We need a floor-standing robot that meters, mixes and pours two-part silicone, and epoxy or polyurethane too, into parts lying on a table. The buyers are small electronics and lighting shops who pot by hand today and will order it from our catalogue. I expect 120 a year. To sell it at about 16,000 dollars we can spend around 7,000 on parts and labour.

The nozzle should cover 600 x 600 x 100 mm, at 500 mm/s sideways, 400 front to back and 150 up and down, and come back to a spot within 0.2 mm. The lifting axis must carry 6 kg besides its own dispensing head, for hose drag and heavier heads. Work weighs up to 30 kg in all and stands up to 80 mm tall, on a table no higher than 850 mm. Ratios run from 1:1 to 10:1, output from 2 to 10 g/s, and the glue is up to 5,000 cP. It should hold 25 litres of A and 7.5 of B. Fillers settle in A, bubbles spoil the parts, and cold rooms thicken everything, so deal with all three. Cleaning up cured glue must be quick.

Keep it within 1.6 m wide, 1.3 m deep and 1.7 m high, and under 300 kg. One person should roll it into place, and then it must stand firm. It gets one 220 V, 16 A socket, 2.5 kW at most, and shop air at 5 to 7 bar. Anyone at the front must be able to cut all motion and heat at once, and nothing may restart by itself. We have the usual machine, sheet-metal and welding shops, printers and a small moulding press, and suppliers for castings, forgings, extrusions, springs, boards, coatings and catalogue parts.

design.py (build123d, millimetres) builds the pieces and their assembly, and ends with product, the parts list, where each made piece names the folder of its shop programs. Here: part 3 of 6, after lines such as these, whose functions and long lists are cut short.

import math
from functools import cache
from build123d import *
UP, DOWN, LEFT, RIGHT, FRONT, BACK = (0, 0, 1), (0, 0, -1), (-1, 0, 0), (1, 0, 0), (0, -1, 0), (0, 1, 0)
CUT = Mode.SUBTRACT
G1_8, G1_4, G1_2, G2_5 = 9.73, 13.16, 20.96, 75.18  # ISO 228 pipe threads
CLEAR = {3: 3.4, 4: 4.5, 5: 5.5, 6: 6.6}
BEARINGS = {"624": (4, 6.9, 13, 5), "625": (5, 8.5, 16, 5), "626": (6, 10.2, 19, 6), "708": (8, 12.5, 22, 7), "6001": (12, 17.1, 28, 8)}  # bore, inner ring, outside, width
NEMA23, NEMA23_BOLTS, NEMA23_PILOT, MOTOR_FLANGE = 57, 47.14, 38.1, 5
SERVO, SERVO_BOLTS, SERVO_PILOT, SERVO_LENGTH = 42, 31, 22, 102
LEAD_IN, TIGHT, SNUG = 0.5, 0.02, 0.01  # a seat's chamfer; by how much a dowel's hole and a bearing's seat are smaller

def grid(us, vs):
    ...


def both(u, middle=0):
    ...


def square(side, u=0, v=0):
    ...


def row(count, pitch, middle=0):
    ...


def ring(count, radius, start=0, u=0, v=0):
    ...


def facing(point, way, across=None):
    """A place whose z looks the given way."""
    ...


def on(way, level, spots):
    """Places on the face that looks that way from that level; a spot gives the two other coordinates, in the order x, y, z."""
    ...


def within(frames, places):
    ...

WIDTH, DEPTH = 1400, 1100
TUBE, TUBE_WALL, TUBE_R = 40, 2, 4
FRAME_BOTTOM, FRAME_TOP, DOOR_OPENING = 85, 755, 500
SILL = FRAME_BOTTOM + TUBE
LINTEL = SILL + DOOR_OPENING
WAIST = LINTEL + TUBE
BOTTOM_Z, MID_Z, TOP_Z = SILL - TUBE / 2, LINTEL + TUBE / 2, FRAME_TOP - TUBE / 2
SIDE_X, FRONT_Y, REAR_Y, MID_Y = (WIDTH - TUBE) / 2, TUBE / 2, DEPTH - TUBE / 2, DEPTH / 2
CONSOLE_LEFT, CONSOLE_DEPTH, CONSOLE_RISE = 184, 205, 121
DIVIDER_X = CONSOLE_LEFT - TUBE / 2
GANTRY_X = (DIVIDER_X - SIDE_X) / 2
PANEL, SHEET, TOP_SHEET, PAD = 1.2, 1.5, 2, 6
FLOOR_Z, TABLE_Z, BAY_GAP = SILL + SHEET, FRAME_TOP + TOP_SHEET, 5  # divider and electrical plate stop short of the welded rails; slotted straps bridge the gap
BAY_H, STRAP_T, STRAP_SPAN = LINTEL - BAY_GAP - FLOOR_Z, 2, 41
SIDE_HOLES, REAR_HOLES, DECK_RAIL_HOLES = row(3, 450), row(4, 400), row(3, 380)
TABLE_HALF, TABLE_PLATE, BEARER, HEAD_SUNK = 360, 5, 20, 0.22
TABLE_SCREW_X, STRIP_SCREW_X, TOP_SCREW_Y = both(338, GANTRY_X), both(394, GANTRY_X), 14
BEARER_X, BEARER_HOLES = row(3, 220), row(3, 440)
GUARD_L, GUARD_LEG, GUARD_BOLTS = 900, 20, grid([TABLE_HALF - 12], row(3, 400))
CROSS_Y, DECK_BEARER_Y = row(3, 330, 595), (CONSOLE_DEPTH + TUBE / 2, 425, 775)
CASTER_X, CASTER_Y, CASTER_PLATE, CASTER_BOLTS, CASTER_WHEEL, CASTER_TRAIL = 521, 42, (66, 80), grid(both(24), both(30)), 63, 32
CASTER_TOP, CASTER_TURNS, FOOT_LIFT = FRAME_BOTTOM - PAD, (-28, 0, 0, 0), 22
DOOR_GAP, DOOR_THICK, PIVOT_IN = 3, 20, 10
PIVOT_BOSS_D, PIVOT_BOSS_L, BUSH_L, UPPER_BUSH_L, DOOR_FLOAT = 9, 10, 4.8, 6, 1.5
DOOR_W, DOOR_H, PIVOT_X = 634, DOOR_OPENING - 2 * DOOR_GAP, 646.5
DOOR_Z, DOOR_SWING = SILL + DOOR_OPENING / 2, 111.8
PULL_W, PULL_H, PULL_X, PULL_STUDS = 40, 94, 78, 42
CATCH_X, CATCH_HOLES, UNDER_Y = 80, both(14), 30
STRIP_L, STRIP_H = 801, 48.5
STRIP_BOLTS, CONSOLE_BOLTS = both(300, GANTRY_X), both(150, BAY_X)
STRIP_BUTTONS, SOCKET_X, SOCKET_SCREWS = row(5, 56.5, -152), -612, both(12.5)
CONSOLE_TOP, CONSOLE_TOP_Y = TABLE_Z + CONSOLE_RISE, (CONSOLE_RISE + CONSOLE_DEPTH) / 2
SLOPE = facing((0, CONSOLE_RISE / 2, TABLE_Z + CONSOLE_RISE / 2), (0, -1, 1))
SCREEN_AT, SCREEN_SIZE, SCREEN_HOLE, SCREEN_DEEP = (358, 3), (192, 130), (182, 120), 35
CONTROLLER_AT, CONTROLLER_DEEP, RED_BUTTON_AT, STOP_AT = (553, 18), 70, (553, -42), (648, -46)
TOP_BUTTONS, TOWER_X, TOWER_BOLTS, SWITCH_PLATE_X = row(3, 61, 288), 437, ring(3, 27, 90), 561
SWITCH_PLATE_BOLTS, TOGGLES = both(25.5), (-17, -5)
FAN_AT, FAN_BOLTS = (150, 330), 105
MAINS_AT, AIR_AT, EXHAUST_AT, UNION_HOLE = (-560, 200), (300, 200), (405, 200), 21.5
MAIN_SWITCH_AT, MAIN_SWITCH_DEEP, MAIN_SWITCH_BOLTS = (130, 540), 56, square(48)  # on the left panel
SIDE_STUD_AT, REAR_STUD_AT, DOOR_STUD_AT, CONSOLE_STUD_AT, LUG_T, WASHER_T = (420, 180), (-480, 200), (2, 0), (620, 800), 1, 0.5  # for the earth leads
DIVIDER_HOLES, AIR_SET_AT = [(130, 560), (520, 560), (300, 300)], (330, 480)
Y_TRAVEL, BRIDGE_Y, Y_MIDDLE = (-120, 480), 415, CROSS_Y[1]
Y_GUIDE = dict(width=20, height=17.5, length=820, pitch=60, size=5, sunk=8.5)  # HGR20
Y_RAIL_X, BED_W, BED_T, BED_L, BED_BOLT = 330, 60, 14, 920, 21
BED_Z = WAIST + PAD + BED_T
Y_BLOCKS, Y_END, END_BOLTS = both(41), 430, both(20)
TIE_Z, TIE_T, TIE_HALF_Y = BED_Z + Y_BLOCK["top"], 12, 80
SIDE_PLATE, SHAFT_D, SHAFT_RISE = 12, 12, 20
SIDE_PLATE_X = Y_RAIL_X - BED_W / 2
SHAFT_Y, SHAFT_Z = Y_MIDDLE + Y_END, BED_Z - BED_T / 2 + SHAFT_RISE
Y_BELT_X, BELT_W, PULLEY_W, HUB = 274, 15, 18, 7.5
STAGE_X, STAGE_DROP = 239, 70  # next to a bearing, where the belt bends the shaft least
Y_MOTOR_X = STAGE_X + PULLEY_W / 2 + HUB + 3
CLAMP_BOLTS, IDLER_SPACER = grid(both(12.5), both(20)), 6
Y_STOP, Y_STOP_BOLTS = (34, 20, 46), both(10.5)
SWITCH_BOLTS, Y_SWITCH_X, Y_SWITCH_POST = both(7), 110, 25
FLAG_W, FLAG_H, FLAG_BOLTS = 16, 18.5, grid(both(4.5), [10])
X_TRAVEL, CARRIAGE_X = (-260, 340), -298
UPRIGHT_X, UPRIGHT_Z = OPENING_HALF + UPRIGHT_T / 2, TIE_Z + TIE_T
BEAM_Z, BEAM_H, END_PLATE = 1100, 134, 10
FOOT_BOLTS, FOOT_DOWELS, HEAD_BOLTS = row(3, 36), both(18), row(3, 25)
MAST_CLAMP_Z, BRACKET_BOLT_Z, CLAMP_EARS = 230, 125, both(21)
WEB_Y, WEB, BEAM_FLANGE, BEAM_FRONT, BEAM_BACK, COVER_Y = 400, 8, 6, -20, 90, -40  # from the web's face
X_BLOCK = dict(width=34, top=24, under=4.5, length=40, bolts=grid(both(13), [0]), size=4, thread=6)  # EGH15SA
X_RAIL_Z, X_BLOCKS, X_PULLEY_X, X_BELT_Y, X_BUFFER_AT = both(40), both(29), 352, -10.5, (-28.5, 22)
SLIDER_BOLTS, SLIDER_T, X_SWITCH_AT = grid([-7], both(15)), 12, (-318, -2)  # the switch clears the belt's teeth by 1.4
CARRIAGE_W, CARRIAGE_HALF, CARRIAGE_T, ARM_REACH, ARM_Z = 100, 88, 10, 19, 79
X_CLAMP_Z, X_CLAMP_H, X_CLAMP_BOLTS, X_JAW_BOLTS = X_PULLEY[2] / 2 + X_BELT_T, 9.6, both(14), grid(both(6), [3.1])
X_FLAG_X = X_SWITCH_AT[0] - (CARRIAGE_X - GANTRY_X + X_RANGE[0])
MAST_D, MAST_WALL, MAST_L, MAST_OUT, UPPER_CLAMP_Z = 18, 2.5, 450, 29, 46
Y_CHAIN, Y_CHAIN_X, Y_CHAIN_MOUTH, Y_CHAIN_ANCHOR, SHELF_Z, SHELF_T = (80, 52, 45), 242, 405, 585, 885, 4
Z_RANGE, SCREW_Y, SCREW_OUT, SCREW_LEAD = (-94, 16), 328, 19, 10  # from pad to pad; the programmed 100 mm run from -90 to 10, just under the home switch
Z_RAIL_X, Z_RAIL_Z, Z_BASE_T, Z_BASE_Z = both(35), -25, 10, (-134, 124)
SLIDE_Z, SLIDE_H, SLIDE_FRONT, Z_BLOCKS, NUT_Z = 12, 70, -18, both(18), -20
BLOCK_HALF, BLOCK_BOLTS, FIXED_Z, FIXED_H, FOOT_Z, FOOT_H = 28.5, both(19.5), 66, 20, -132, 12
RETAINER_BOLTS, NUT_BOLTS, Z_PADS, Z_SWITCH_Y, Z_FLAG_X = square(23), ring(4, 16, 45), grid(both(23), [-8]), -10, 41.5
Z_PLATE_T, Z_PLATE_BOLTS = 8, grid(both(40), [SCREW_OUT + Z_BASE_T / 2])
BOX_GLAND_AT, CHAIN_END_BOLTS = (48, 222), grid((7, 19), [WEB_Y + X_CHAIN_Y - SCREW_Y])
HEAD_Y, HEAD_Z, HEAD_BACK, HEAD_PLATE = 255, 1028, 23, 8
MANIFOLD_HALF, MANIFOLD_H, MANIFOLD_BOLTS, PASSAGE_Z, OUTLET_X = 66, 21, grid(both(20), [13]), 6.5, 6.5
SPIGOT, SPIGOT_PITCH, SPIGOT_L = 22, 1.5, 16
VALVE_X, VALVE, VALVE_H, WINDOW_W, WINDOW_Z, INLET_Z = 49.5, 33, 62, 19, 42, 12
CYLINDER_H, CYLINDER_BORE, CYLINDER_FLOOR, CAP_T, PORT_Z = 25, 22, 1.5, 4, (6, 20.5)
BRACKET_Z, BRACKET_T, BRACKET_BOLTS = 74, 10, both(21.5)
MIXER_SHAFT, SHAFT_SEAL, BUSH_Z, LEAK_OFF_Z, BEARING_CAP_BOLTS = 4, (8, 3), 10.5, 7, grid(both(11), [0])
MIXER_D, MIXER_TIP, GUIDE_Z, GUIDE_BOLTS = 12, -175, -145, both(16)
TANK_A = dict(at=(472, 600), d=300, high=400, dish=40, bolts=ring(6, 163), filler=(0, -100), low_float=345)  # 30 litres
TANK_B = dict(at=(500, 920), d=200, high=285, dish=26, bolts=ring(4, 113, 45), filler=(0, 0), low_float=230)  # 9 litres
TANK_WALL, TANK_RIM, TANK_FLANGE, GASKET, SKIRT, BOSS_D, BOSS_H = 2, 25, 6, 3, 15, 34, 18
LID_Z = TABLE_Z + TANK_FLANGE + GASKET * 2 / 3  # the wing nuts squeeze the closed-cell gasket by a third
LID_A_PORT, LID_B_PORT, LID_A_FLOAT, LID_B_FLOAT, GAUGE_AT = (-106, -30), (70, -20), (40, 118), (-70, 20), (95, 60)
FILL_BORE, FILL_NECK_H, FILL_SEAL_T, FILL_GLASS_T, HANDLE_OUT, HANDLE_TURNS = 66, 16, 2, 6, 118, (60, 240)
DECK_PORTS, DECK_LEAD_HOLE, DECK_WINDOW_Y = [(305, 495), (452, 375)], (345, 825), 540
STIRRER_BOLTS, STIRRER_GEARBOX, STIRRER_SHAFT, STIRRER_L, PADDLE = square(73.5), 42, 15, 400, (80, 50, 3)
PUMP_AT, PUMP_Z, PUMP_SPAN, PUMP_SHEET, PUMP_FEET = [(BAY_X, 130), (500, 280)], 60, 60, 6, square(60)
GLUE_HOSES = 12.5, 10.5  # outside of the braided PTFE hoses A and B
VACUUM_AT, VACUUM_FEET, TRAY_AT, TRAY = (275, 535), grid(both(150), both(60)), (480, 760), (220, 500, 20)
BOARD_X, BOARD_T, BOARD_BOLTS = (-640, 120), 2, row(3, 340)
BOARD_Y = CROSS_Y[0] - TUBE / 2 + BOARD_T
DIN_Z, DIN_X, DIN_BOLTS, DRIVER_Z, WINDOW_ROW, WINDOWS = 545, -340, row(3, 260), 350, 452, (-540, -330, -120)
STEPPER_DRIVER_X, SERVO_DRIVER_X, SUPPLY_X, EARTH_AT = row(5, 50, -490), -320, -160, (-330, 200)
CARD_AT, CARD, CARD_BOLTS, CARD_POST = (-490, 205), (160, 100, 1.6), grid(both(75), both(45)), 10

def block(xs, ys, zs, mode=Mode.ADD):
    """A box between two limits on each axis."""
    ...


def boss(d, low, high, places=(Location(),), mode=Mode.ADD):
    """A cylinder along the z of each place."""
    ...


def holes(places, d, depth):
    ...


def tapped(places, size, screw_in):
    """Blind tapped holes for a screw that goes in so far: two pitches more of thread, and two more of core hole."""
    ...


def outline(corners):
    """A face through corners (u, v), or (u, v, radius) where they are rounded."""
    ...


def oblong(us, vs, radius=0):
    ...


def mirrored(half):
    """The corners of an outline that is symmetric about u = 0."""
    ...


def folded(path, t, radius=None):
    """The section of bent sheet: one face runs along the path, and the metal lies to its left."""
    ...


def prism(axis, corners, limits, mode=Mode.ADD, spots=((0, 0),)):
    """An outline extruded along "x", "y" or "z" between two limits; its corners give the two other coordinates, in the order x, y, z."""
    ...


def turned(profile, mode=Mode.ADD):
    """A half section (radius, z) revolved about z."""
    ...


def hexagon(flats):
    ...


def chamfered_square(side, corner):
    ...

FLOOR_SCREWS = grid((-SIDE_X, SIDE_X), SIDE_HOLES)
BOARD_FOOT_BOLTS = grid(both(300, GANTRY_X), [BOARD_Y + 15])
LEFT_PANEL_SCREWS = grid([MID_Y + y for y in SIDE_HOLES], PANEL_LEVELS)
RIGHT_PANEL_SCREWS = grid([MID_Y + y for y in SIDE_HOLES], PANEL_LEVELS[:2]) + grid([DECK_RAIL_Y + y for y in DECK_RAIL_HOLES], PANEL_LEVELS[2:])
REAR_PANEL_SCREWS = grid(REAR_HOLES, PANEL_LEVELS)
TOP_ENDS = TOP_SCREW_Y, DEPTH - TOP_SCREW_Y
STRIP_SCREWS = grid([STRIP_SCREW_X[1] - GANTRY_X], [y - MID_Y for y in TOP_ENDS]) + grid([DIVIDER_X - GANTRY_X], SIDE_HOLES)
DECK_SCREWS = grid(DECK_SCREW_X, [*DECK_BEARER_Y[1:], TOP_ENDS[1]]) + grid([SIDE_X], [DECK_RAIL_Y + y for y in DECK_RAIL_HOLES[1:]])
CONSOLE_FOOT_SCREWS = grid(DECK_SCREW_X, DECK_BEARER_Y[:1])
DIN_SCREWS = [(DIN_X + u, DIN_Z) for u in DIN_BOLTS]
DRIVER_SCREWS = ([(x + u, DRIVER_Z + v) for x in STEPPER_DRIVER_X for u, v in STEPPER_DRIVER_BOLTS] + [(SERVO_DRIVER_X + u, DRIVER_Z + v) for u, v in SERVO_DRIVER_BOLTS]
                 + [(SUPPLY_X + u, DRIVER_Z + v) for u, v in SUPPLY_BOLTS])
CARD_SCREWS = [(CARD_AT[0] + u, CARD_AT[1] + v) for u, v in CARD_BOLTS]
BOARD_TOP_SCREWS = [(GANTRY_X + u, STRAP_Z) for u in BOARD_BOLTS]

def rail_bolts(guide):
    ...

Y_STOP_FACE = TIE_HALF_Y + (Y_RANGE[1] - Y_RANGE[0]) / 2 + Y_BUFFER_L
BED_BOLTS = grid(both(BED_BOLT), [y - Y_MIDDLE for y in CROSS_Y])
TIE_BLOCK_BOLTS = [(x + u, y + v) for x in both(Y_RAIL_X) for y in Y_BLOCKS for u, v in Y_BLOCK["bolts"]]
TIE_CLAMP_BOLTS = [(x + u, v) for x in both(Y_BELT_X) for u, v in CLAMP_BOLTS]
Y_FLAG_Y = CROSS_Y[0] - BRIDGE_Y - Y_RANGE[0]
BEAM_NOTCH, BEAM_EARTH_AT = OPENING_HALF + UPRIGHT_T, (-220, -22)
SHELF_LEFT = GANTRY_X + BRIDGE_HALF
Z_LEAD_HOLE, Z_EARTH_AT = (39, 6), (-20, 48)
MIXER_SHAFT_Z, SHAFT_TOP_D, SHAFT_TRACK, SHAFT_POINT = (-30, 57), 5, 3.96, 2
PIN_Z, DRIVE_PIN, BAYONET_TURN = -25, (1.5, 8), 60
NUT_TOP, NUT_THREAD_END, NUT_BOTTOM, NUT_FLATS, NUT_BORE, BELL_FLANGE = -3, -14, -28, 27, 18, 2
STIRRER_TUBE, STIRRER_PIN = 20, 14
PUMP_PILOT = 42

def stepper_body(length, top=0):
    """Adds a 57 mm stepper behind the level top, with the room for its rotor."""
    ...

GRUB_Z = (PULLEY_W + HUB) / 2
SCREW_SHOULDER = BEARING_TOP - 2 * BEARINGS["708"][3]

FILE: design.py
# ================================================================ bought: head
def make_servo():
    """The shaft leaves along +z; the plugs stand on its +y side."""
    with BuildPart() as part:
        prism("z", chamfered_square(SERVO, 2), (-6, 0))
        prism("z", chamfered_square(SERVO, 7), (-SERVO_LENGTH + 24, -6))
        prism("z", chamfered_square(SERVO, 4), (-SERVO_LENGTH, -SERVO_LENGTH + 24))  # encoder
        boss(SERVO_PILOT, 0, 2)
        boss(6.6, -SERVO_LENGTH, -6, [Pos(u, v) for u, v in square(SERVO_BOLTS)], CUT)
        holes(on(UP, 0, square(SERVO_BOLTS)), CLEAR[3], 6)
        boss(21, -66, -12, mode=CUT)
        boss(8.1, -90, 2, mode=CUT)
    return part.part


def make_servo_rotor():
    with BuildPart() as part:
        boss(8, -89, 25)
        boss(20, -65.9, -12.1)
    return part.part


def make_servo_plug():
    with BuildPart() as part:
        prism("z", oblong(both(12), both(6), 2), (0, 7))
    return part.part


INLET_A, INLET_B = dict(reach=40, nut=19, riser=66, lean=8, handle=True), dict(reach=22, nut=14, riser=52, lean=0, handle=False)


def riser(inlet):
    return facing((0, 0, inlet["reach"]), (0, math.cos(math.radians(inlet["lean"])), -math.sin(math.radians(inlet["lean"]))))


def make_inlet(inlet):
    """G1/8 elbow with the swivel nut and ferrule of its hose."""
    reach, nut = inlet["reach"], inlet["nut"]
    with BuildPart() as part:
        boss(G1_8, -6, 0)
        prism("z", hexagon(13), (0, 7))
        boss(11, 7, reach)
        prism("z", chamfered_square(nut - 1, 2.5), both(nut / 2, reach))
        boss(nut - 3, 0, inlet["riser"], [riser(inlet)])
        with BuildSketch(Plane(riser(inlet) * Pos(0, 0, 13))):
            RegularPolygon(nut / 2, 6, major_radius=False)
        extrude(amount=nut)
        if inlet["handle"]:
            boss(5, reach, reach + nut / 2 + 4)  # spindle
            boss(7, reach + nut / 2 + 4, reach + nut / 2 + 6)
        boss(5, -6, reach + 2, mode=CUT)
        boss(5, -1, inlet["riser"], [riser(inlet)], CUT)
    return part.part


def make_inlet_handle():
    with BuildPart() as part:
        boss(9, 0, 8)
        prism("x", [(-4, 6), (4, 6), (9, 18, 4), (4, 29, 3), (-4, 29, 3), (-9, 18, 4)], both(4))
        boss(5, 0, 4, mode=CUT)
        boss(7, 4, 6, mode=CUT)
    return part.part


ELBOW_STUD, ELBOW_OUT, ELBOW_UP = 3.5, 9, 16


def make_air_elbow():
    with BuildPart() as part:
        boss(5, -ELBOW_STUD, 0)
        prism("z", hexagon(8), (0, 3))
        boss(9, 3, ELBOW_OUT + 4.5)
        outlet = on(BACK, 0, [(0, ELBOW_OUT)])
        boss(10, 0, ELBOW_UP, outlet)
        boss(2.4, -ELBOW_STUD, ELBOW_OUT + 1, mode=CUT)
        boss(4, 0.5, ELBOW_UP, outlet, CUT)
    return part.part


def make_air_splitter():
    with BuildPart() as part:
        boss(12, -4, 14)
        boss(11, -17, 17, on(RIGHT, 0, [(0, 0)]))
    return part.part


def make_mixer_tube():
    r, top, under = MIXER_D / 2, -SPIGOT_L, -SPIGOT_L - BELL_FLANGE
    with BuildPart() as part:
        turned([(8.1, top), (10, top), (10, under), (8.9, under), (8.9, -21), (r, -28), (r, -158), (2.6, -168), (2.2, MIXER_TIP),
                (1.4, MIXER_TIP), (1.7, -168), (r - 1, -157.6), (r - 1, -27.6), (8.1, -20.6)])
    return part.part


def make_mixer_element():
    """Left and right helices in turn, under a bayonet hub. A vee leads the shaft's pin in from any angle."""
    neck, top, stage, pin = MIXER_SHAFT_Z[0] - 2.5, PIN_Z + 5.5, 9.6, DRIVE_PIN[0] / 2
    floor, roof = PIN_Z - pin - 0.2, PIN_Z + pin + TIGHT
    with BuildPart() as part:
        boss(7.5, neck - 0.5, top)
        boss(MIXER_SHAFT + 0.2, neck + 1, top, mode=CUT)
        with BuildSketch(Plane.YZ.rotated((0, 0, -BAYONET_TURN))):
            add(outline(mirrored([(pin + 0.15, floor), (pin + 0.15, PIN_Z + 2.5), (3.9, top)])))
        extrude(amount=5, both=True, mode=CUT)
        for turn in (0, 180):
            with BuildSketch(Plane.YZ.rotated((0, 0, turn))):
                add(outline([(-4.5, floor), (pin + TIGHT, floor), (pin + TIGHT, roof), (-0.3, roof), (-1.5, roof + 0.7), (-4.5, roof + 0.7)]))
            extrude(amount=5, mode=CUT)
        for k in range(13):
            blade = Pos(0, 0, neck - k * stage) * Rot(0, 0, 90 * k) * outline(oblong(both(4.75), both(0.65)))
            add(Solid.extrude_linear_with_rotation(blade, (0, 0, neck - k * stage), (0, 0, -stage - 0.4), 170 * (-1) ** k))
    return part.part


# ================================================================ bought: cabinet fittings and controls
FOOT_STUD = 32, 120  # on the floor it still fills the plug, with 19 mm left for levelling


def make_foot():
    with BuildPart() as part:
        turned([(0, 0), (37, 0), (38, 2), (38, 10), (35, 14), (25, 17), (23, 21), (14, 23), (0, 23)])
        prism("z", hexagon(22), (23, FOOT_STUD[0]))
        boss(16, *FOOT_STUD)
    return part.part


CASTER_AXLE, CASTER_SHEET = (-CASTER_TRAIL, CASTER_WHEEL / 2 - CASTER_TOP), 2.5


def make_caster_top():
    with BuildPart() as part:
        prism("z", oblong(both(31), both(38), 6), (-CASTER_SHEET, 0))
        boss(44, -6, -CASTER_SHEET)
        boss(10, -12, -6)  # king pin
        boss(16, -14, -12)
        holes(on(UP, 0, CASTER_BOLTS), CLEAR[6], CASTER_SHEET)
    return part.part


def make_caster_fork():
    y, z = CASTER_AXLE
    with BuildPart() as part:
        boss(46, -11.9, -6.05)
        prism("x", [(20, -9.4), (20, -24), (y + 4, z - 13, 9), (y - 14, z - 4, 9), (-24, -9.4)], both(17))
        block(both(14.5), (-70, 30), (-70, -11.9), CUT)
        boss(8, *both(20), on(RIGHT, 0, [CASTER_AXLE]))
        for span in ((-22, -17), (17, 22)):  # the axle's head and nut
            prism("x", [(y + u, z + v) for u, v in hexagon(13)], span)
        boss(10.1, -12, 0, mode=CUT)
    return part.part


def make_caster_wheel():
    with BuildPart() as part:
        turned([(4.05, -14), (9, -14), (9, -10), (22, -10), (22, -13), (CASTER_WHEEL / 2, -13, 4), (CASTER_WHEEL / 2, 13, 4), (22, 13), (22, 10), (9, 10), (9, 14), (4.05, 14)])
    return part.part


def make_door_pull():
    with BuildPart() as part:
        prism("z", oblong(both(PULL_W / 2), both(PULL_H / 2), 2), (0, 2))
        prism("z", oblong(both(PULL_W / 2), both(4.5), 2), (0, 3.5), spots=grid([0], both(PULL_H / 2 - 4.5)))  # end caps
        prism("z", oblong(both(16.6), both(36.6), 2), (-14, 0))
        block((-15, 6), both(35), (-12.5, 2), CUT)
        block(both(15), both(35), (-12.5, 0), CUT)
        boss(3, -6, 0, [Pos(0, v) for v in both(PULL_STUDS)])
    return part.part


def make_catch():
    with BuildPart() as part:
        block(both(20), both(7), (-3, 0))
        block(both(8), both(7), (-20, -3))
        block(both(8), (PANEL - UNDER_Y, 0), (-20, -6))
        holes(on(UP, 0, grid(CATCH_HOLES, [0])), CLEAR[4], 3)
    return part.part


BUTTON_BARREL, BUTTON_DEEP, CAP_COLLAR = 22, 42, [(0, 2), (11.6, 2), (11.6, 4), (10.5, 4)]


def make_button(bezel=29, high=8):
    with BuildPart() as part:
        turned([(0, -BUTTON_DEEP), (9.5, -BUTTON_DEEP), (9.5, -14), (BUTTON_BARREL / 2, -14), (BUTTON_BARREL / 2, 0), (bezel / 2, 0), (bezel / 2, high, 1.5), (10.7, high), (10.7, 4.1), (11.7, 4.1), (11.7, 2), (0, 2)])
    return part.part


def make_button_cap():
    with BuildPart() as part:
        turned(CAP_COLLAR + [(10.5, 9.5, 1.5), (0, 9.5)])
    return part.part


def make_selector_knob():
    with BuildPart() as part:
        turned(CAP_COLLAR + [(10.5, 10), (0, 10)])
        prism("z", oblong(both(10), both(3), 2), (10, 20))
    return part.part


def make_mushroom():
    with BuildPart() as part:
        turned(CAP_COLLAR + [(10.5, 14), (18, 15), (18, 23, 3), (10, 26), (0, 26.5)])
    return part.part

def make_socket():
    """D-sub 9 for the teach pendant."""
    with BuildPart() as part:
        prism("z", oblong(both(15.4), both(6.3), 1), (0, 1))
        prism("z", mirrored([(7.2, -4, 2), (8.4, 4, 2)]), (1, 7))
        prism("z", oblong(both(9.5), both(5.2), 2), (-8, 0))
        holes(on(UP, 7, grid(row(5, 2.77), [1.42]) + grid(row(4, 2.77), [-1.42])), 1.1, 4)
        holes(on(UP, 1, grid(SOCKET_SCREWS, [0])), 3.2, 1)
    return part.part


GLASS = oblong(both(73), (-38, 46))


def make_screen():
    with BuildPart() as part:
        prism("z", oblong(both(SCREEN_SIZE[0] / 2), both(SCREEN_SIZE[1] / 2), 4), (0, 5))
        prism("z", oblong(both(SCREEN_HOLE[0] / 2 - 0.5), both(SCREEN_HOLE[1] / 2 - 0.5), 2), (-SCREEN_DEEP, 0))
        prism("z", GLASS, (2.5, 5), CUT)
        holes(on(DOWN, -SCREEN_DEEP, grid(both(60), [0])), 4, 9)
    return part.part


def make_screen_glass():
    with BuildPart() as part:
        prism("z", GLASS, (2.5, 4))
    return part.part


def make_controller():
    with BuildPart() as part:
        prism("z", oblong(both(24), both(24), 2), (0, 6))
        prism("z", oblong(both(22.2), both(22.2), 1.5), (-CONTROLLER_DEEP, 0))
        block(both(19), (-6, 19), (5.5, 6), CUT)
        boss(7, 6, 7, [Pos(u, -15) for u in row(4, 10)])
        holes(on(DOWN, -CONTROLLER_DEEP, [(0, 0)]), 4, 9)
    return part.part


def make_stirrup(width, deep, bolts):
    """Comes with a panel instrument; screwed to its back, it presses on the panel from behind."""
    half = width / 2 + 1
    with BuildPart() as part:
        prism("y", folded([(-half - 2, -SHEET), (-half - 2, -deep - 2), (half + 2, -deep - 2), (half + 2, -SHEET)], 2, 0.5), both(9))
        holes(on(UP, -deep, bolts), CLEAR[4], 2)
    return part.part


def make_switch_plate():
    """Two toggle switches, for the stirrer and the vacuum pump."""
    with BuildPart() as part:
        prism("z", oblong(both(30), both(16), 2), (0, 2))
        block((-18, 4), both(8), (-18, 0))
        for d, high in ((9, 7), (5, 17)):
            boss(d, 2, high, on(UP, 0, grid(TOGGLES, [0])))
        holes(on(UP, 2, grid(SWITCH_PLATE_BOLTS, [0])), CLEAR[3], 2)
    return part.part


TOWER_D, TOWER_BASE, TIER_Z, TIER_H = 48, 6, (174, 227.5, 281), 46


def make_tower():
    with BuildPart() as part:
        turned([(0, 0), (34, 0), (34, TOWER_BASE, 1), (17, TOWER_BASE), (11, 20), (11, 78), (TOWER_D / 2, 78, 2), (TOWER_D / 2, 327), (22, 336), (12, 339), (0, 339)])
        boss(40, *both(13), on(FRONT, 0, [(0, 50)]))  # folding joint
        boss(12, *both(16), on(FRONT, 0, [(0, 50)]))
        for z in TIER_Z:
            turned(oblong((18, TOWER_D), (z, z + TIER_H)), CUT)
        turned(oblong((TOWER_D / 2 - 0.6, TOWER_D), both(0.4, TIER_Z[0] - 7.5)), CUT)  # seam under the lowest ring
        prism("y", oblong(both(7), both(0.8)), (-TOWER_D, -19), CUT, grid(both(9), row(6, 3.5, 152)))  # buzzer
        holes(on(UP, TOWER_BASE, TOWER_BOLTS), CLEAR[3], TOWER_BASE)
    return part.part


def make_lens():
    """Fluted above its middle seam."""
    r, middle = TOWER_D / 2, TIER_H / 2
    with BuildPart() as part:
        turned(oblong((18, r), (0, TIER_H)))
        turned(oblong((r - 0.6, r), both(0.5, middle)), CUT)
        boss(3, middle, TIER_H - 3, [Pos(u, v) for u, v in ring(24, r + 0.9, 7.5)], CUT)
    return part.part


def make_cable_gland(thread, cable_d):
    """Tightened on its cable."""
    with BuildPart() as part:
        boss(thread, -9, 0)
        prism("z", hexagon(thread + 4), (0, 0.8 * thread))
        boss(thread + 1, 0.8 * thread, 1.3 * thread)
        boss(cable_d, -9, 1.3 * thread, mode=CUT)
    return part.part


def make_fan():
    with BuildPart() as part:
        prism("z", oblong(both(60), both(60), 6), (0, 38))
        boss(116, 0, 38, mode=CUT)
        boss(48, 2, 38)
        for k in range(7):
            with Locations(Rot(0, 0, k * 360 / 7) * Pos(38, 0, 17) * Rot(50, 0, 0)):
                Box(34, 26, 1.5)
        block(both(59), both(3), (35, 38))
        holes(on(DOWN, 0, square(FAN_BOLTS)), 4, 10)
    return part.part


def make_main_switch():
    """Behind the panel, along +z."""
    with BuildPart() as part:
        prism("z", oblong(both(30), both(30), 4), (0, 10))
        prism("z", oblong(both(22), both(26), 3), (10, MAIN_SWITCH_DEEP))
        boss(8, -14, 0)  # spindle
        holes(on(DOWN, 0, MAIN_SWITCH_BOLTS), 4, 10)
    return part.part


def make_main_switch_handle():
    with BuildPart() as part:
        prism("z", oblong(both(32), both(32), 5), (0, 3))
        boss(48, 3, 14)
        prism("z", oblong(both(6), both(24), 4), (14, 32))
        holes(on(RIGHT, 6, [(14, 22)]), 8, 12)  # for a padlock
        boss(8, 0, 13, mode=CUT)
        holes(on(UP, 3, MAIN_SWITCH_BOLTS), CLEAR[4], 3)
    return part.part


# ================================================================ bought: electrics
DIN_H = 7.5
MODULES = {"Earth terminal": (-619, 18, 50, 48), "Breaker": (-590, 36, 85, 72), "Contactor": (-540, 45, 80, 85), "Safety relay": (-495, 22.5, 100, 110), "Control supply": (-435, 63, 125, 113), "PLC": (-320, 130, 90, 78),
           "Heater relay": (-225, 22.5, 85, 100), "Motor relay": (-165, 27, 80, 70), "Terminals": (-90, 60, 50, 48)}  # x, width, height, depth


def make_din_rail():
    """EN 60715, 35 x 7.5."""
    with BuildPart() as part:
        prism("x", mirrored([(13.5, 0), (13.5, DIN_H - 1), (17.5, DIN_H - 1), (17.5, DIN_H), (12.5, DIN_H), (12.5, 1)]), both(292))
        holes(on(UP, 1, grid(DIN_BOLTS, [0])), CLEAR[4], 1)
    return part.part


def make_module(name):
    _, width, high, deep = MODULES[name]
    with BuildPart() as part:
        block(both(width / 2), both(high / 2), (4, 0.7 * deep))
        block(both(width / 2), both(0.28 * high), (0.7 * deep, deep))
        prism("x", mirrored([(17.8, 4), (16.9, 5.8), (16.9, DIN_H - 1), (17.55, DIN_H - 1), (17.55, DIN_H)]), both(width / 2), CUT)
        prism("x", oblong(both(0.5), (DIN_H, 26)), both(width / 2), CUT, grid(both(17.05), [0]))  # two sprung catches
        prism("x", oblong(both(0.75), (4, 26)), both(width / 2), CUT, grid(both(19.8), [0]))
        holes(on(UP, 0.7 * deep, grid(row(int(width // 9), 9), both(0.4 * high))), 5, 4)  # terminal screws
    return part.part


STEPPER_DRIVER, SERVO_DRIVER, SUPPLY = (34, 102, 76), (44, 132, 125), (210, 115, 50)


def make_box_unit(size, bolts):
    """A driver or supply with cooling fins, on a foot that takes the screws."""
    width, high, deep = size
    reach = [max(half, max(spot[k] for spot in bolts) + 5) for k, half in enumerate((width / 2, high / 2))]
    with BuildPart() as part:
        block(both(reach[0]), both(reach[1]), (0, 2))
        block(both(width / 2), both(high / 2), (2, deep))
        prism("y", oblong((-width / 2, 6 - width / 2), both(2)), both(high / 2), CUT, grid([0], row(int(deep // 9) - 1, 9, deep / 2 + 1)))
        block((width / 2 - 14, width / 2 - 2), both(0.4 * high), (deep, deep + 10))  # plug-in terminals
        holes(on(UP, 2, bolts), CLEAR[4], 2)
    return part.part


# ================================================================ bought: glue and air
PUMP_PLATES, PUMP_SHAFT, GEAR_SHAFT, GEARBOX, PUMP_PORTS = 48, 12, 14, 62, both(15)
PUMP_HALF, RELIEF_H, RELIEF_SIDE, NIPPLE_TOP, SWITCH_TOP = 35, 32, 22, 45, 42
RELIEF_Y, RELIEF_BOLTS = PUMP_HALF + RELIEF_H / 2, grid([0], both(15, PUMP_PLATES / 2))
SUCTION_PORT, PRESSURE_PORT = facing((PUMP_HALF, RELIEF_Y, PUMP_PLATES / 2), RIGHT), facing((PUMP_PORTS[0], PUMP_HALF + RELIEF_H, PUMP_PLATES / 2), BACK)
SWITCH_PORT = facing((PUMP_PORTS[0], RELIEF_Y, PUMP_PLATES / 2 + RELIEF_SIDE), UP)


def make_pump():
    """Three ground plates and a seal housing; z = 0 is its mounting face."""
    with BuildPart() as part:
        for z in row(3, PUMP_PLATES / 3, PUMP_PLATES / 2):
            prism("z", chamfered_square(2 * PUMP_HALF, 4), both(PUMP_PLATES / 6 - 0.3, z))
        prism("z", chamfered_square(69, 4), (0, PUMP_PLATES))
        boss(PUMP_PILOT, -30, 0)
        holes(on(BACK, PUMP_HALF, grid(PUMP_PORTS, [PUMP_PLATES / 2])), 10, 18)
        tapped(on(BACK, PUMP_HALF, RELIEF_BOLTS), 6, 8)
        boss(PUMP_SHAFT + 0.1, -30, 42, mode=CUT)
        boss(28.2, 16, 32, mode=CUT)
        holes(on(UP, PUMP_PLATES, square(NEMA23_BOLTS)), CLEAR[6], PUMP_PLATES)
    return part.part


def make_relief_valve():
    """Flanged on the pump, over both its ports. At 20 bar its cartridge lets the glue back from the pressure side to the suction side."""
    middle = PUMP_PLATES / 2
    with BuildPart() as part:
        block(both(PUMP_HALF), (PUMP_HALF, PUMP_HALF + RELIEF_H), both(RELIEF_SIDE, middle))
        prism("x", [(RELIEF_Y + u, middle + v) for u, v in hexagon(22)], (-PUMP_HALF - 22, -PUMP_HALF))  # cartridge
        boss(12, 22, 32, on(LEFT, -PUMP_HALF, [(RELIEF_Y, middle)]))  # its setting screw, under a cap
        boss(10, PUMP_HALF, RELIEF_Y + 5, on(BACK, 0, grid(PUMP_PORTS, [middle])), CUT)
        holes(on(BACK, PUMP_HALF + RELIEF_H, RELIEF_BOLTS), CLEAR[6], RELIEF_H)
        holes([SUCTION_PORT], G1_2, BARB_THREAD + 4)
        holes([SUCTION_PORT], 14, PUMP_HALF - PUMP_PORTS[1])
        holes([PRESSURE_PORT], G1_4, 12)
        holes([SWITCH_PORT], G1_8, 9)
        holes([SWITCH_PORT], 4, RELIEF_SIDE)
    return part.part


def make_hose_nipple():
    """With the swivel nut and ferrule of the braided hose."""
    with BuildPart() as part:
        boss(G1_4, -10, 0)
        prism("z", hexagon(19), (0, 6))
        boss(GLUE_HOSES[0] + 3, 6, NIPPLE_TOP)
        prism("z", hexagon(17), (9, 24))
        boss(6, -10, NIPPLE_TOP, mode=CUT)
    return part.part


def make_pressure_switch():
    with BuildPart() as part:
        boss(G1_8, -7, 0)
        prism("z", hexagon(22), (0, 14))
        boss(20, 14, SWITCH_TOP)
    return part.part


def make_pump_shaft():
    with BuildPart() as part:
        boss(PUMP_SHAFT, 5 - PUMP_SPAN, 41)
        boss(28, 16.05, 31.95)
    return part.part


def make_geared_stepper():
    with BuildPart() as part:
        prism("z", chamfered_square(60, 4), (-GEARBOX, 0))
        boss(PUMP_PILOT, 0, 3)
        stepper_body(76, -GEARBOX)
        boss(GEAR_SHAFT + 0.1, -20, 3, mode=CUT)
        boss(42, -45, -20, mode=CUT)
        boss(8.1, -GEARBOX - 72, -45, mode=CUT)
        holes(on(UP, 0, square(NEMA23_BOLTS)), 5, 11)
    return part.part


def make_planet_carrier():
    with BuildPart() as part:
        boss(GEAR_SHAFT, -21, PUMP_SPAN - 1)
        boss(41, -44.9, -20.1)
        boss(8.4, -45, -29, mode=CUT)
    return part.part


STIRRER_STACK, STIRRER_DROP = STIRRER_GEARBOX + 7, 12


def make_stirrer_motor():
    with BuildPart() as part:
        prism("z", oblong(both(45), both(45), 6), (0, STIRRER_STACK))
        boss(84, STIRRER_STACK, 131)
        prism("z", chamfered_square(96, 28), (131, 171))  # fan cover
        boss(70, 171, 175)
        block(both(20), (38, 62), (58, 102))  # terminal box
        boss(STIRRER_SHAFT + 0.1, 0, 12, mode=CUT)
        boss(61, 12, 24, mode=CUT)
        holes(on(UP, STIRRER_STACK, STIRRER_BOLTS), CLEAR[6], STIRRER_STACK)
    return part.part


def make_stirrer_output():
    with BuildPart() as part:
        boss(STIRRER_SHAFT, -40, 13)
        boss(60, 12.1, 23.9)
        holes(on(FRONT, -STIRRER_SHAFT / 2, [(0, -STIRRER_DROP - STIRRER_PIN)]), 5.1, STIRRER_SHAFT)
    return part.part


BARB_TOP, BARB_THREAD, UNION_END, VALVE_END = 34, 12, 40, 40
VALVE_TAIL = facing((0, 0, 60), BACK)


def make_hose_barb():
    with BuildPart() as part:
        boss(G1_2, -BARB_THREAD, 0)
        prism("z", hexagon(24), (0, 8))
        boss(16, 8, BARB_TOP)
        boss(12, -BARB_THREAD, BARB_TOP, mode=CUT)
    return part.part


def make_bulkhead_union():
    """A tail of 16 outside the sheet, and one of 12 beyond its lock nut."""
    with BuildPart() as part:
        boss(12, -UNION_END, -BARB_THREAD)
        boss(G1_2, -BARB_THREAD, 0)
        prism("z", hexagon(24), (0, 8))
        boss(16, 8, BARB_TOP)
        boss(9, -UNION_END, BARB_TOP, mode=CUT)
    return part.part


def make_tank_valve():
    with BuildPart() as part:
        boss(G1_2, -BARB_THREAD, 0)
        prism("z", hexagon(28), (0, 48))
        prism("z", chamfered_square(24, 3), (48, 72))  # elbow
        boss(16, 0, VALVE_END, [VALVE_TAIL])
        boss(10, 0, 26, on(RIGHT, 0, [(0, 24)]))
        block((24, 27), both(8), (16, 86))  # lever, open
        boss(13, -BARB_THREAD, 67, mode=CUT)
        boss(12, 0, VALVE_END, [VALVE_TAIL], CUT)
    return part.part


FILL_GLASS_Z = FILL_NECK_H + 0.8 * FILL_SEAL_T  # the cap squeezes the seal by a fifth
FILL_THREAD = (6, FILL_NECK_H)


def make_fill_neck():
    with BuildPart() as part:
        boss(G2_5, 0, FILL_NECK_H)
        boss(FILL_BORE, 0, FILL_NECK_H, mode=CUT)
    return part.part


def make_fill_cap():
    """A fluted ring nut that holds a sight glass on the neck."""
    lip = FILL_GLASS_Z + FILL_GLASS_T
    with BuildPart() as part:
        turned([(G2_5 / 2, FILL_THREAD[0]), (44, FILL_THREAD[0]), (44, lip + 3, 2), (29, lip + 3), (29, lip), (G2_5 / 2, lip)])
        boss(10, 0, lip + 3, [Pos(u, v) for u, v in ring(12, 47)], CUT)
    return part.part


def make_fill_glass():
    with BuildPart() as part:
        boss(G2_5 - 0.2, 0, FILL_GLASS_T)
    return part.part


def make_lid_handle():
    half, high, rod = 50, 36, 8
    with BuildPart() as part:
        with BuildLine(Plane.XZ) as bow:
            FilletPolyline((-half, 0), (-half, high), (half, high), (half, 0), radius=12)
        with BuildSketch():
            with Locations((-half, 0)):
                Circle(rod / 2)
        sweep(path=bow.line)
    return part.part


def make_vacuum_gauge():
    """Its dial looks up."""
    with BuildPart() as part:
        boss(G1_8, -TANK_FLANGE, 0)
        prism("z", hexagon(14), (0, 12))
        turned([(0, 12), (21, 12, 3), (21, 36), (19, 36), (19, 34), (0, 34)])
    return part.part


def make_float_switch(tank):
    """z = 0 is the lid's underside. The low float trips while the heater's band is still covered, and stops heater and pump."""
    with BuildPart() as part:
        boss(10, 0, 14)
        prism("z", hexagon(17), (-5, 0))
        boss(8, -tank["low_float"] - 25, -5)
        boss(28, *both(14), [Pos(0, 0, -50), Pos(0, 0, -tank["low_float"])])
    return part.part


HEATER_H, HEATER_LUG, HEATER_Z = 50, 11, 3


def draw_screw(tank):
    return on(RIGHT, HEATER_LUG, [(tank["d"] / 2 + 12, HEATER_H / 2)])


def make_heater(tank):
    """A slit band, drawn shut by a screw through its lugs."""
    r = tank["d"] / 2
    with BuildPart() as part:
        boss(tank["d"] + 8, 0, HEATER_H)
        block((-r - 24, -r), both(18), (8, HEATER_H - 8))  # terminal box
        block(both(HEATER_LUG), (r, r + 19), (8, HEATER_H - 8))
        boss(tank["d"], 0, HEATER_H, mode=CUT)
        block(both(2), (0, r + 19), (0, HEATER_H), CUT)
        holes(draw_screw(tank), 6, 2 * HEATER_LUG)
        holes(draw_screw(tank), CLEAR[6], HEATER_LUG)
    return part.part


VACUUM_PORT, TRAP_TAILS, TRAP_TOP = Pos(65, 0, 175), grid(both(55), [0]), 125
EXHAUST_PORT = facing((150, 73, 150), BACK)
VENT_PORT, VENT_H = Pos(0, 0, 100), 45


def make_vacuum_pump():
    with BuildPart() as part:
        prism("z", oblong(both(170), both(75), 8), (0, 8))
        block(both(120), both(40), (8, 40))
        boss(136, -190, 0, on(RIGHT, 0, [(0, 100)]))
        prism("x", oblong(both(48), (30, 175), 14), (0, 190))
        boss(12, -25, 0, [EXHAUST_PORT])  # tail behind the oil-mist filter
        holes([EXHAUST_PORT], 9, 25)
        holes([VACUUM_PORT], G1_2, BARB_THREAD + 4)
        holes(on(UP, 8, VACUUM_FEET), CLEAR[6], 8)
    return part.part


def make_vacuum_trap():
    """A bowl with a float valve for each tank, so that A and B never meet; the pump and the vent lie on their clean side."""
    bowls = on(UP, 0, grid(both(45), [0]))
    with BuildPart() as part:
        boss(G1_2, -BARB_THREAD, 0)
        boss(28, 0, 80)
        prism("z", oblong(both(75), both(30), 10), (80, 100))
        boss(56, 14, 80, bowls)
        boss(12, 100, TRAP_TOP, on(UP, 0, TRAP_TAILS))
        boss(50, 18, 80, bowls, CUT)
        boss(12, -BARB_THREAD, 88, mode=CUT)
        boss(8, *both(37), on(RIGHT, 0, [(0, 87)]), CUT)
        boss(6, 80, 87, on(UP, 0, grid(both(33), [0])), CUT)
        boss(8, 80, TRAP_TOP, on(UP, 0, TRAP_TAILS), CUT)
        holes([VENT_PORT], G1_8, 7)
        holes([VENT_PORT], 4, 12)
    return part.part


def make_vent_valve():
    """Shut while the vacuum pump runs; at all other times the tanks breathe through it."""
    with BuildPart() as part:
        boss(G1_8, -6, 0)
        prism("z", hexagon(17), (0, 14))
        prism("z", oblong(both(11), both(11), 3), (14, VENT_H))  # coil
        boss(9, 0, 20, on(BACK, 0, [(0, 7)]))  # filter
        boss(4, -6, 9, mode=CUT)
        boss(3, 0, 20, on(BACK, 0, [(0, 7)]), CUT)
    return part.part


def make_air_set():
    with BuildPart() as part:
        block(both(25), both(20), (0, 52))
        boss(38, -110, 65, on(BACK, 0, [(0, 29)]))  # bowl and knob
        boss(40, 52, 72)  # gauge
        block((25, 55), both(15), (12, 44))  # pressure switch
        holes(on(DOWN, 0, grid(both(15), [0])), 4, 9)
    return part.part


def make_solenoid():
    with BuildPart() as part:
        block(both(11), (-22, 42), (0, 35))
        block(both(21), both(6, 25), (0, 3))
        boss(9, 35, 46, [Pos(0, v) for v in (-10, 8)])
        holes(on(UP, 3, grid(both(16), [25])), CLEAR[4], 3)
    return part.part


def make_solenoid_coil():
    with BuildPart() as part:
        prism("y", oblong(both(14), (2, 48), 3), (-58, -22))
    return part.part


# ================================================================ where everything stands
def at(x=0, y=0, z=0):
    return Pos(x, y, z)


STANDING, ALONG_Y, HALF_TURN, TURNED_OVER = Rot(0, 90, 0), Rot(0, 0, 90), Rot(0, 0, 180), Rot(0, 180, 0)
CORNERS = grid(both(SIDE_X), (FRONT_Y, REAR_Y))
CASTERS = [at(x, CASTER_Y, CASTER_TOP) for x in both(CASTER_X)] + [at(x, DEPTH - CASTER_Y, CASTER_TOP) * HALF_TURN for x in both(CASTER_X)]
FORKS = [caster * Rot(0, 0, turn) for caster, turn in zip(CASTERS, CASTER_TURNS)]
WHEELS = within(FORKS, on(RIGHT, 0, [CASTER_AXLE]))
DOORS = [at(-PIVOT_X, PIVOT_IN, DOOR_Z), at(PIVOT_X, PIVOT_IN, DOOR_Z) * TURNED_OVER]
DOOR_BUSHES = on(UP, SILL, grid(both(PIVOT_X), [PIVOT_IN])) + on(DOWN, LINTEL, grid(both(PIVOT_X), [PIVOT_IN]))
PULLS = within(DOORS, on(FRONT, -PIVOT_IN, [(PIVOT_X - PULL_X, 0)]))
CATCHES = [at(x, UNDER_Y, LINTEL) for x in both(CATCH_X)]
STRIP_PLACES = on(FRONT, 0, grid(STRIP_BUTTONS, [WAIST + STRIP_H / 2]))
SOCKET = facing((SOCKET_X, 0, WAIST + STRIP_H / 2), FRONT)
TOP_PLACES = on(UP, CONSOLE_TOP, grid(TOP_BUTTONS, [CONSOLE_TOP_Y]))
SCREEN, CONTROLLER, RED_BUTTON, CONSOLE_STOP = (SLOPE * at(*spot) for spot in (SCREEN_AT, CONTROLLER_AT, RED_BUTTON_AT, STOP_AT))
BUTTONS, STOPS = [*STRIP_PLACES[:2], *STRIP_PLACES[3:], RED_BUTTON, *TOP_PLACES], [STRIP_PLACES[2], CONSOLE_STOP]
TOWER, SWITCH_PLATE = at(TOWER_X, CONSOLE_TOP_Y, CONSOLE_TOP), at(SWITCH_PLATE_X, CONSOLE_TOP_Y, CONSOLE_TOP)
REAR_GLANDS = on(BACK, DEPTH + PANEL, [MAINS_AT, AIR_AT])
EARTH_STUDS = (on(RIGHT, -WIDTH / 2 - PANEL, [SIDE_STUD_AT]) + on(LEFT, WIDTH / 2 + PANEL, [SIDE_STUD_AT]) + on(FRONT, DEPTH + PANEL, [REAR_STUD_AT])
               + within(DOORS, on(RIGHT, -PIVOT_IN, [DOOR_STUD_AT])) + on(FRONT, CONSOLE_DEPTH, [CONSOLE_STUD_AT]))
STUD_SEATS = [stud * at(z=sheet) for stud, sheet in zip(EARTH_STUDS, [PANEL] * 5 + [SHEET])]
STUD_LUGS = within(STUD_SEATS, [at(z=WASHER_T)])
FRAME_EARTH = facing((GANTRY_X, CROSS_Y[1], LINTEL), DOWN)
FAN, MAIN_SWITCH = (facing((-WIDTH / 2, *middle), RIGHT) for middle in (FAN_AT, MAIN_SWITCH_AT))
MAIN_HANDLE = MAIN_SWITCH * facing((0, 0, -PANEL), DOWN)
STRAPS = on(FRONT, BOARD_Y - BOARD_T, [(x, MID_Z) for x, _ in BOARD_TOP_SCREWS]) + on(RIGHT, CONSOLE_LEFT, [(MID_Y + y, MID_Z) for y in SIDE_HOLES])
UNIONS = on(UP, TABLE_Z, DECK_PORTS) + on(BACK, DEPTH + PANEL, [EXHAUST_AT])
PLATE_FACE = facing((0, BOARD_Y - BOARD_T, 0), FRONT)

GANTRY = at(GANTRY_X)
GUARDS = [GANTRY * at(0, Y_MIDDLE, FRAME_TOP - TABLE_PLATE) * turn for turn in (HALF_TURN, at())]
BEDS = [GANTRY * at(-Y_RAIL_X, Y_MIDDLE, BED_Z) * HALF_TURN, GANTRY * at(Y_RAIL_X, Y_MIDDLE, BED_Z)]
Y_STOPS = within(BEDS, [at(y=-Y_STOP_FACE) * HALF_TURN, at(y=Y_STOP_FACE)])
HOUSINGS = [GANTRY * at(-SIDE_PLATE_X, SHAFT_Y, SHAFT_Z) * HALF_TURN, GANTRY * at(SIDE_PLATE_X, SHAFT_Y, SHAFT_Z)]
SHAFT_BEARINGS = within(HOUSINGS, on(RIGHT, -SIDE_PLATE, [(0, 0)]))
IDLER_PLATES = [GANTRY * at(-SIDE_PLATE_X, Y_MIDDLE - Y_END, BED_Z - BED_T / 2) * TURNED_OVER, GANTRY * at(SIDE_PLATE_X, Y_MIDDLE - Y_END, BED_Z - BED_T / 2)]
Y_PULLEYS = [GANTRY * facing((x, SHAFT_Y, SHAFT_Z), way, UP) for x, way in zip(both(Y_BELT_X), (RIGHT, LEFT))]
Y_IDLERS = [GANTRY * facing((x, Y_MIDDLE - Y_END, SHAFT_Z), way) for x, way in zip(both(Y_BELT_X), (RIGHT, LEFT))]
STAGE_WHEELS = [GANTRY * facing((STAGE_X, SHAFT_Y, z), RIGHT, UP) for z in (SHAFT_Z, SHAFT_Z - STAGE_DROP)]
Y_MOTOR = GANTRY * facing((Y_MOTOR_X, SHAFT_Y, SHAFT_Z - STAGE_DROP), LEFT, UP)
Y_SWITCH = GANTRY * facing((Y_SWITCH_X, CROSS_Y[0], WAIST + Y_SWITCH_POST), UP, BACK)
TIE = GANTRY * at(0, BRIDGE_Y, TIE_Z)
UPRIGHTS = [GANTRY * at(-UPRIGHT_X, BRIDGE_Y, UPRIGHT_Z) * HALF_TURN, GANTRY * at(UPRIGHT_X, BRIDGE_Y, UPRIGHT_Z)]
BEAM = GANTRY * at(0, WEB_Y, BEAM_Z)
X_MOTOR, X_WHEEL, X_IDLER = (BEAM * facing(spot, way) for spot, way in (((-X_PULLEY_X, WEB, 0), FRONT), ((-X_PULLEY_X, X_BELT_Y, 0), BACK), ((X_PULLEY_X, X_BELT_Y, 0), FRONT)))
X_SWITCH = BEAM * facing((X_SWITCH_AT[0], 0, X_SWITCH_AT[1]), FRONT)
IDLERS = Y_IDLERS + [X_IDLER]
IDLER_BEARINGS = within(IDLERS, [at(z=IDLER_SPACER / 2), at(z=1 - PULLEY_W / 2)])
MAST_CLAMPS = [at(SHELF_LEFT, BRIDGE_Y, z) for z in (UPRIGHT_Z + MAST_CLAMP_Z, BEAM_Z + UPPER_CLAMP_Z)]
Y_CHAIN_ENDS = [at(Y_CHAIN_X, Y_CHAIN_ANCHOR, TABLE_Z) * ALONG_Y, at(Y_CHAIN_X, Y_CHAIN_MOUTH, SHELF_Z) * ALONG_Y]
CARRIAGE = at(CARRIAGE_X, WEB_Y - X_BLOCK["top"], BEAM_Z)
X_CLAMP = CARRIAGE * at(z=X_CLAMP_Z)
Z_UNIT = at(CARRIAGE_X, SCREW_Y, BEAM_Z)
Z_MOTOR, Z_SWITCH = Z_UNIT * facing((0, 0, Z_BASE_Z[1] + Z_PLATE_T), DOWN), Z_UNIT * facing((BLOCK_HALF, Z_SWITCH_Y, FIXED_Z + FIXED_H / 2), RIGHT, UP)
Z_BEARINGS = [Z_UNIT * at(z=SCREW_SHOULDER + k * BEARINGS["708"][3]) for k in (0, 1)]
Z_FOOT_BEARING = Z_UNIT * at(z=FOOT_Z + FOOT_H - BEARINGS["626"][3])
BOX_GLAND = Z_UNIT * facing((-CARRIAGE_W / 2 - SHEET, *BOX_GLAND_AT), LEFT)
GANTRY_EARTHS = [BEAM * facing((BEAM_EARTH_AT[0], WEB, BEAM_EARTH_AT[1]), BACK), Z_UNIT * at(*Z_EARTH_AT, Z_BASE_Z[1] + Z_PLATE_T)]
EARTH_SEATS = [*STUD_SEATS, PLATE_FACE * at(*EARTH_AT), FRAME_EARTH, *GANTRY_EARTHS]
SLIDE = Z_UNIT * at(z=SLIDE_Z)
FLAGS = [TIE * facing((Y_SWITCH_X, Y_FLAG_Y, 0), DOWN, BACK), CARRIAGE * facing((X_FLAG_X, 0, X_SWITCH_AT[1]), BACK), SLIDE * at(Z_FLAG_X, Z_SWITCH_Y, SLIDE_H / 2)]
HEAD = at(CARRIAGE_X, HEAD_Y, HEAD_Z)
VALVES = [HEAD * at(-VALVE_X, 0, MANIFOLD_H) * HALF_TURN, HEAD * at(VALVE_X, 0, MANIFOLD_H)]
CYLINDERS = within(VALVES, [at(z=VALVE_H)])
INLETS = within(VALVES, on(RIGHT, VALVE / 2, [(0, INLET_Z)]))
AIR_ELBOWS = [cylinder * facing((VALVE / 2, 0, z), RIGHT) * Rot(0, 0, turn) for cylinder, back in zip(CYLINDERS, (75, -75)) for z, turn in zip(PORT_Z, (back, 0))]
MIXER_MOTOR = HEAD * facing((0, 0, BRACKET_Z + BRACKET_T), DOWN)
SERVO_PLUGS = within(MIXER_MOTOR, on(BACK, SERVO / 2, grid([0], (-SERVO_LENGTH + 9, -SERVO_LENGTH + 24))))
SPLITTERS = [HEAD * at(-8, 12, 214), HEAD * at(-10, 26, 238)]

TANKS = [at(*tank["at"], TABLE_Z) for tank in (TANK_A, TANK_B)]
TANK_SHELLS = [place * at(z=TANK_FLANGE - tank["high"]) for place, tank in zip(TANKS, (TANK_A, TANK_B))]
TANK_BOTTOMS = [place * at(z=-tank["dish"] - SKIRT) for place, tank in zip(TANK_SHELLS, (TANK_A, TANK_B))]
TANK_VALVES = within(TANK_BOTTOMS, on(DOWN, -BOSS_H, [(0, 0)]))
TANK_BOLTS = [(tank["at"][0] + u, tank["at"][1] + v) for tank in (TANK_A, TANK_B) for u, v in tank["bolts"]]
LIDS = within(TANKS, [at(z=LID_Z - TABLE_Z)])
STIRRER, HEATERS = LIDS[0] * at(z=TANK_FLANGE), within(TANK_SHELLS, [at(z=HEATER_Z)])
LID_BARBS = [lid * at(*port, TANK_FLANGE) for lid, port in zip(LIDS, (LID_A_PORT, LID_B_PORT))]
FILLERS = [lid * at(*tank["filler"], TANK_FLANGE) for lid, tank in zip(LIDS, (TANK_A, TANK_B))]
PUMP_BRACKETS = [at(x, y, FLOOR_Z) for x, y in PUMP_AT]
PUMPS, PUMP_MOTORS = (within(PUMP_BRACKETS, on(RIGHT, x, [(0, PUMP_Z)])) for x in (PUMP_SPAN, -PUMP_SPAN))
VACUUM_PUMP = at(*VACUUM_AT, FLOOR_Z) * Rot(0, 0, -90)
TRAP = VACUUM_PUMP * VACUUM_PORT
AIR_SET = facing((CONSOLE_LEFT, *AIR_SET_AT), RIGHT)


def on_rail(name):
    return PLATE_FACE * at(MODULES[name][0], DIN_Z)


def grubs(wheels, bore):
    """Set screws with their tips on the shaft's flat."""
    return within(wheels, on(RIGHT, bore / 2 - 0.5 + 5, [(0, GRUB_Z)]))


def sides(level, spots):
    return on(LEFT, -level, spots) + on(RIGHT, level, spots)


CAP, BUTTON_SCREW, SUNK, GRUB = "ISO4762", "ISO7380", "ISO10642", "ISO4026"
SCREWS = {  # standard, size, length, places
    "Caster screw": (BUTTON_SCREW, 6, 8, within(CASTERS, on(DOWN, -CASTER_SHEET, CASTER_BOLTS))),
    "Floor screw": (BUTTON_SCREW, 4, 12, on(UP, FLOOR_Z, [(x, MID_Y + y) for x, y in FLOOR_SCREWS])),
    "Divider screw": (BUTTON_SCREW, 4, 12, within(at(DIVIDER_X, MID_Y), on(UP, FLOOR_Z + PANEL, grid([0], SIDE_HOLES))) + within(STRAPS[3:], [at(z=STRAP_T)])),
    "Strap screw": (BUTTON_SCREW, 4, 8, within(STRAPS, [at(0, -STRAP_SPAN, STRAP_T)])),
    "Main switch screw": (BUTTON_SCREW, 4, 12, within(MAIN_HANDLE, on(UP, 3, MAIN_SWITCH_BOLTS))),

    "Panel screw": (BUTTON_SCREW, 4, 12, on(LEFT, -WIDTH / 2 - PANEL, LEFT_PANEL_SCREWS) + on(RIGHT, WIDTH / 2 + PANEL, RIGHT_PANEL_SCREWS) + on(BACK, DEPTH + PANEL, REAR_PANEL_SCREWS)),
    "Fan screw": (BUTTON_SCREW, 4, 8, within(FAN, on(DOWN, -PANEL, square(FAN_BOLTS)))),
    "Pivot screw": (BUTTON_SCREW, 5, 12, within(DOOR_BUSHES[:2], [at(z=BUSH_L)]) + within(DOOR_BUSHES[2:], [at(z=UPPER_BUSH_L)])),
    "Catch screw": (BUTTON_SCREW, 4, 12, within(CATCHES, on(DOWN, -3, grid(CATCH_HOLES, [0])))),
    "Strip screw": (CAP, 4, 8, on(DOWN, WAIST - TUBE_WALL, grid(STRIP_BOLTS, [UNDER_Y]))),
    "Console screw": (CAP, 4, 8, on(DOWN, WAIST - TUBE_WALL, grid(CONSOLE_BOLTS, [UNDER_Y]))),
    "Console foot screw": (BUTTON_SCREW, 4, 12, on(UP, TABLE_Z + SHEET, CONSOLE_FOOT_SCREWS)),
    "Socket screw": (BUTTON_SCREW, 3, 6, within(SOCKET, on(UP, 1, grid(SOCKET_SCREWS, [0])))),
    "Stirrup screw": (CAP, 4, 8, within(SCREEN, on(DOWN, -SCREEN_DEEP - 2, grid(both(60), [0]))) + within(CONTROLLER, on(DOWN, -CONTROLLER_DEEP - 2, [(0, 0)]))),
    "Tower screw": (BUTTON_SCREW, 3, 10, within(TOWER, on(UP, TOWER_BASE, TOWER_BOLTS))),
    "Switch plate screw": (BUTTON_SCREW, 3, 6, within(SWITCH_PLATE, on(UP, 2, grid(SWITCH_PLATE_BOLTS, [0])))),
    "Guard screw": (BUTTON_SCREW, 3, 6, within(GUARDS, on(DOWN, -SHEET, GUARD_BOLTS))),
    "Table plate screw": (SUNK, 4, 16, within(GANTRY * at(y=MID_Y), on(UP, FRAME_TOP - HEAD_SUNK, grid(BEARER_X, BEARER_HOLES)))),
    "Table screw": (BUTTON_SCREW, 4, 12, on(UP, TABLE_Z, grid(TABLE_SCREW_X, TOP_ENDS) + [(GANTRY_X + side * x, MID_Y + y) for side in (-1, 1) for x, y in STRIP_SCREWS])),
    "Deck screw": (BUTTON_SCREW, 4, 12, on(UP, TABLE_Z, DECK_SCREWS)),
    "Plate screw": (BUTTON_SCREW, 4, 12, within(STRAPS[:3], [at(z=STRAP_T)])),
    "Plate bolt": (CAP, 6, 12, on(UP, FLOOR_Z + BOARD_T, BOARD_FOOT_BOLTS)),
    "DIN rail screw": (BUTTON_SCREW, 4, 6, within(PLATE_FACE, on(UP, 1, DIN_SCREWS))),
    "Driver screw": (CAP, 4, 8, within(PLATE_FACE, on(UP, 2, DRIVER_SCREWS))),
    "Earth screw": (CAP, 4, 8, within([PLATE_FACE * at(*EARTH_AT), *GANTRY_EARTHS], [at(z=WASHER_T + LUG_T)])),
    "Frame earth screw": (CAP, 4, 12, [FRAME_EARTH * at(z=WASHER_T + LUG_T)]),
    "Card screw": (CAP, 3, 6, within(PLATE_FACE, on(UP, CARD_POST - BOARD_T + CARD[2], CARD_SCREWS))),
    "Bed screw": (CAP, 6, 12, within(BEDS, on(UP, -7.5, BED_BOLTS))),
    "Y rail screw": (CAP, 5, 20, within(BEDS, on(UP, Y_GUIDE["height"] - Y_GUIDE["sunk"], grid([0], rail_bolts(Y_GUIDE))))),
    "Y stop screw": (CAP, 5, 55, within(Y_STOPS, on(UP, Y_STOP[2], grid(Y_STOP_BOLTS, [Y_STOP[1] / 2])))),
    "Housing screw": (CAP, 5, 20, within(HOUSINGS, on(LEFT, -SIDE_PLATE, grid(END_BOLTS, [-SHAFT_RISE])))),
    "Idler plate screw": (CAP, 5, 20, within(IDLER_PLATES, on(LEFT, -SIDE_PLATE, grid(END_BOLTS, [0])))),
    "Jack screw": (CAP, 5, 16, within(IDLER_PLATES, on(FRONT, Y_END - BED_L / 2 - 16, [(9, 0)]))),
    "Idler axle": (CAP, 5, 30, within(IDLERS, [at(z=PULLEY_W / 2 - 1)])),
    "Shaft set screw": (GRUB, 4, 5, grubs(Y_PULLEYS + STAGE_WHEELS[:1], SHAFT_D)),
    "Motor set screw": (GRUB, 4, 5, grubs([STAGE_WHEELS[1], X_WHEEL], 8)),
    "Y motor screw": (CAP, 4, 16, within(Y_MOTOR, on(DOWN, -MOTOR_FLANGE, square(NEMA23_BOLTS)))),
    "Switch screw": (BUTTON_SCREW, 3, 8, within([Y_SWITCH, X_SWITCH, Z_SWITCH], on(UP, 3, grid(SWITCH_BOLTS, [0])))),
    "Flag screw": (CAP, 3, 6, within(FLAGS, on(UP, SHEET, FLAG_BOLTS))),
    "Tie screw": (CAP, 5, 12, within(TIE, on(UP, TIE_T - 5.5, TIE_BLOCK_BOLTS))),
    "Y clamp screw": (CAP, 4, 16, within(TIE, on(UP, TIE_T - 4.5, TIE_CLAMP_BOLTS))),
    "Upright screw": (CAP, 6, 25, within(TIE, on(DOWN, 0, grid(both(UPRIGHT_X), FOOT_BOLTS)))),
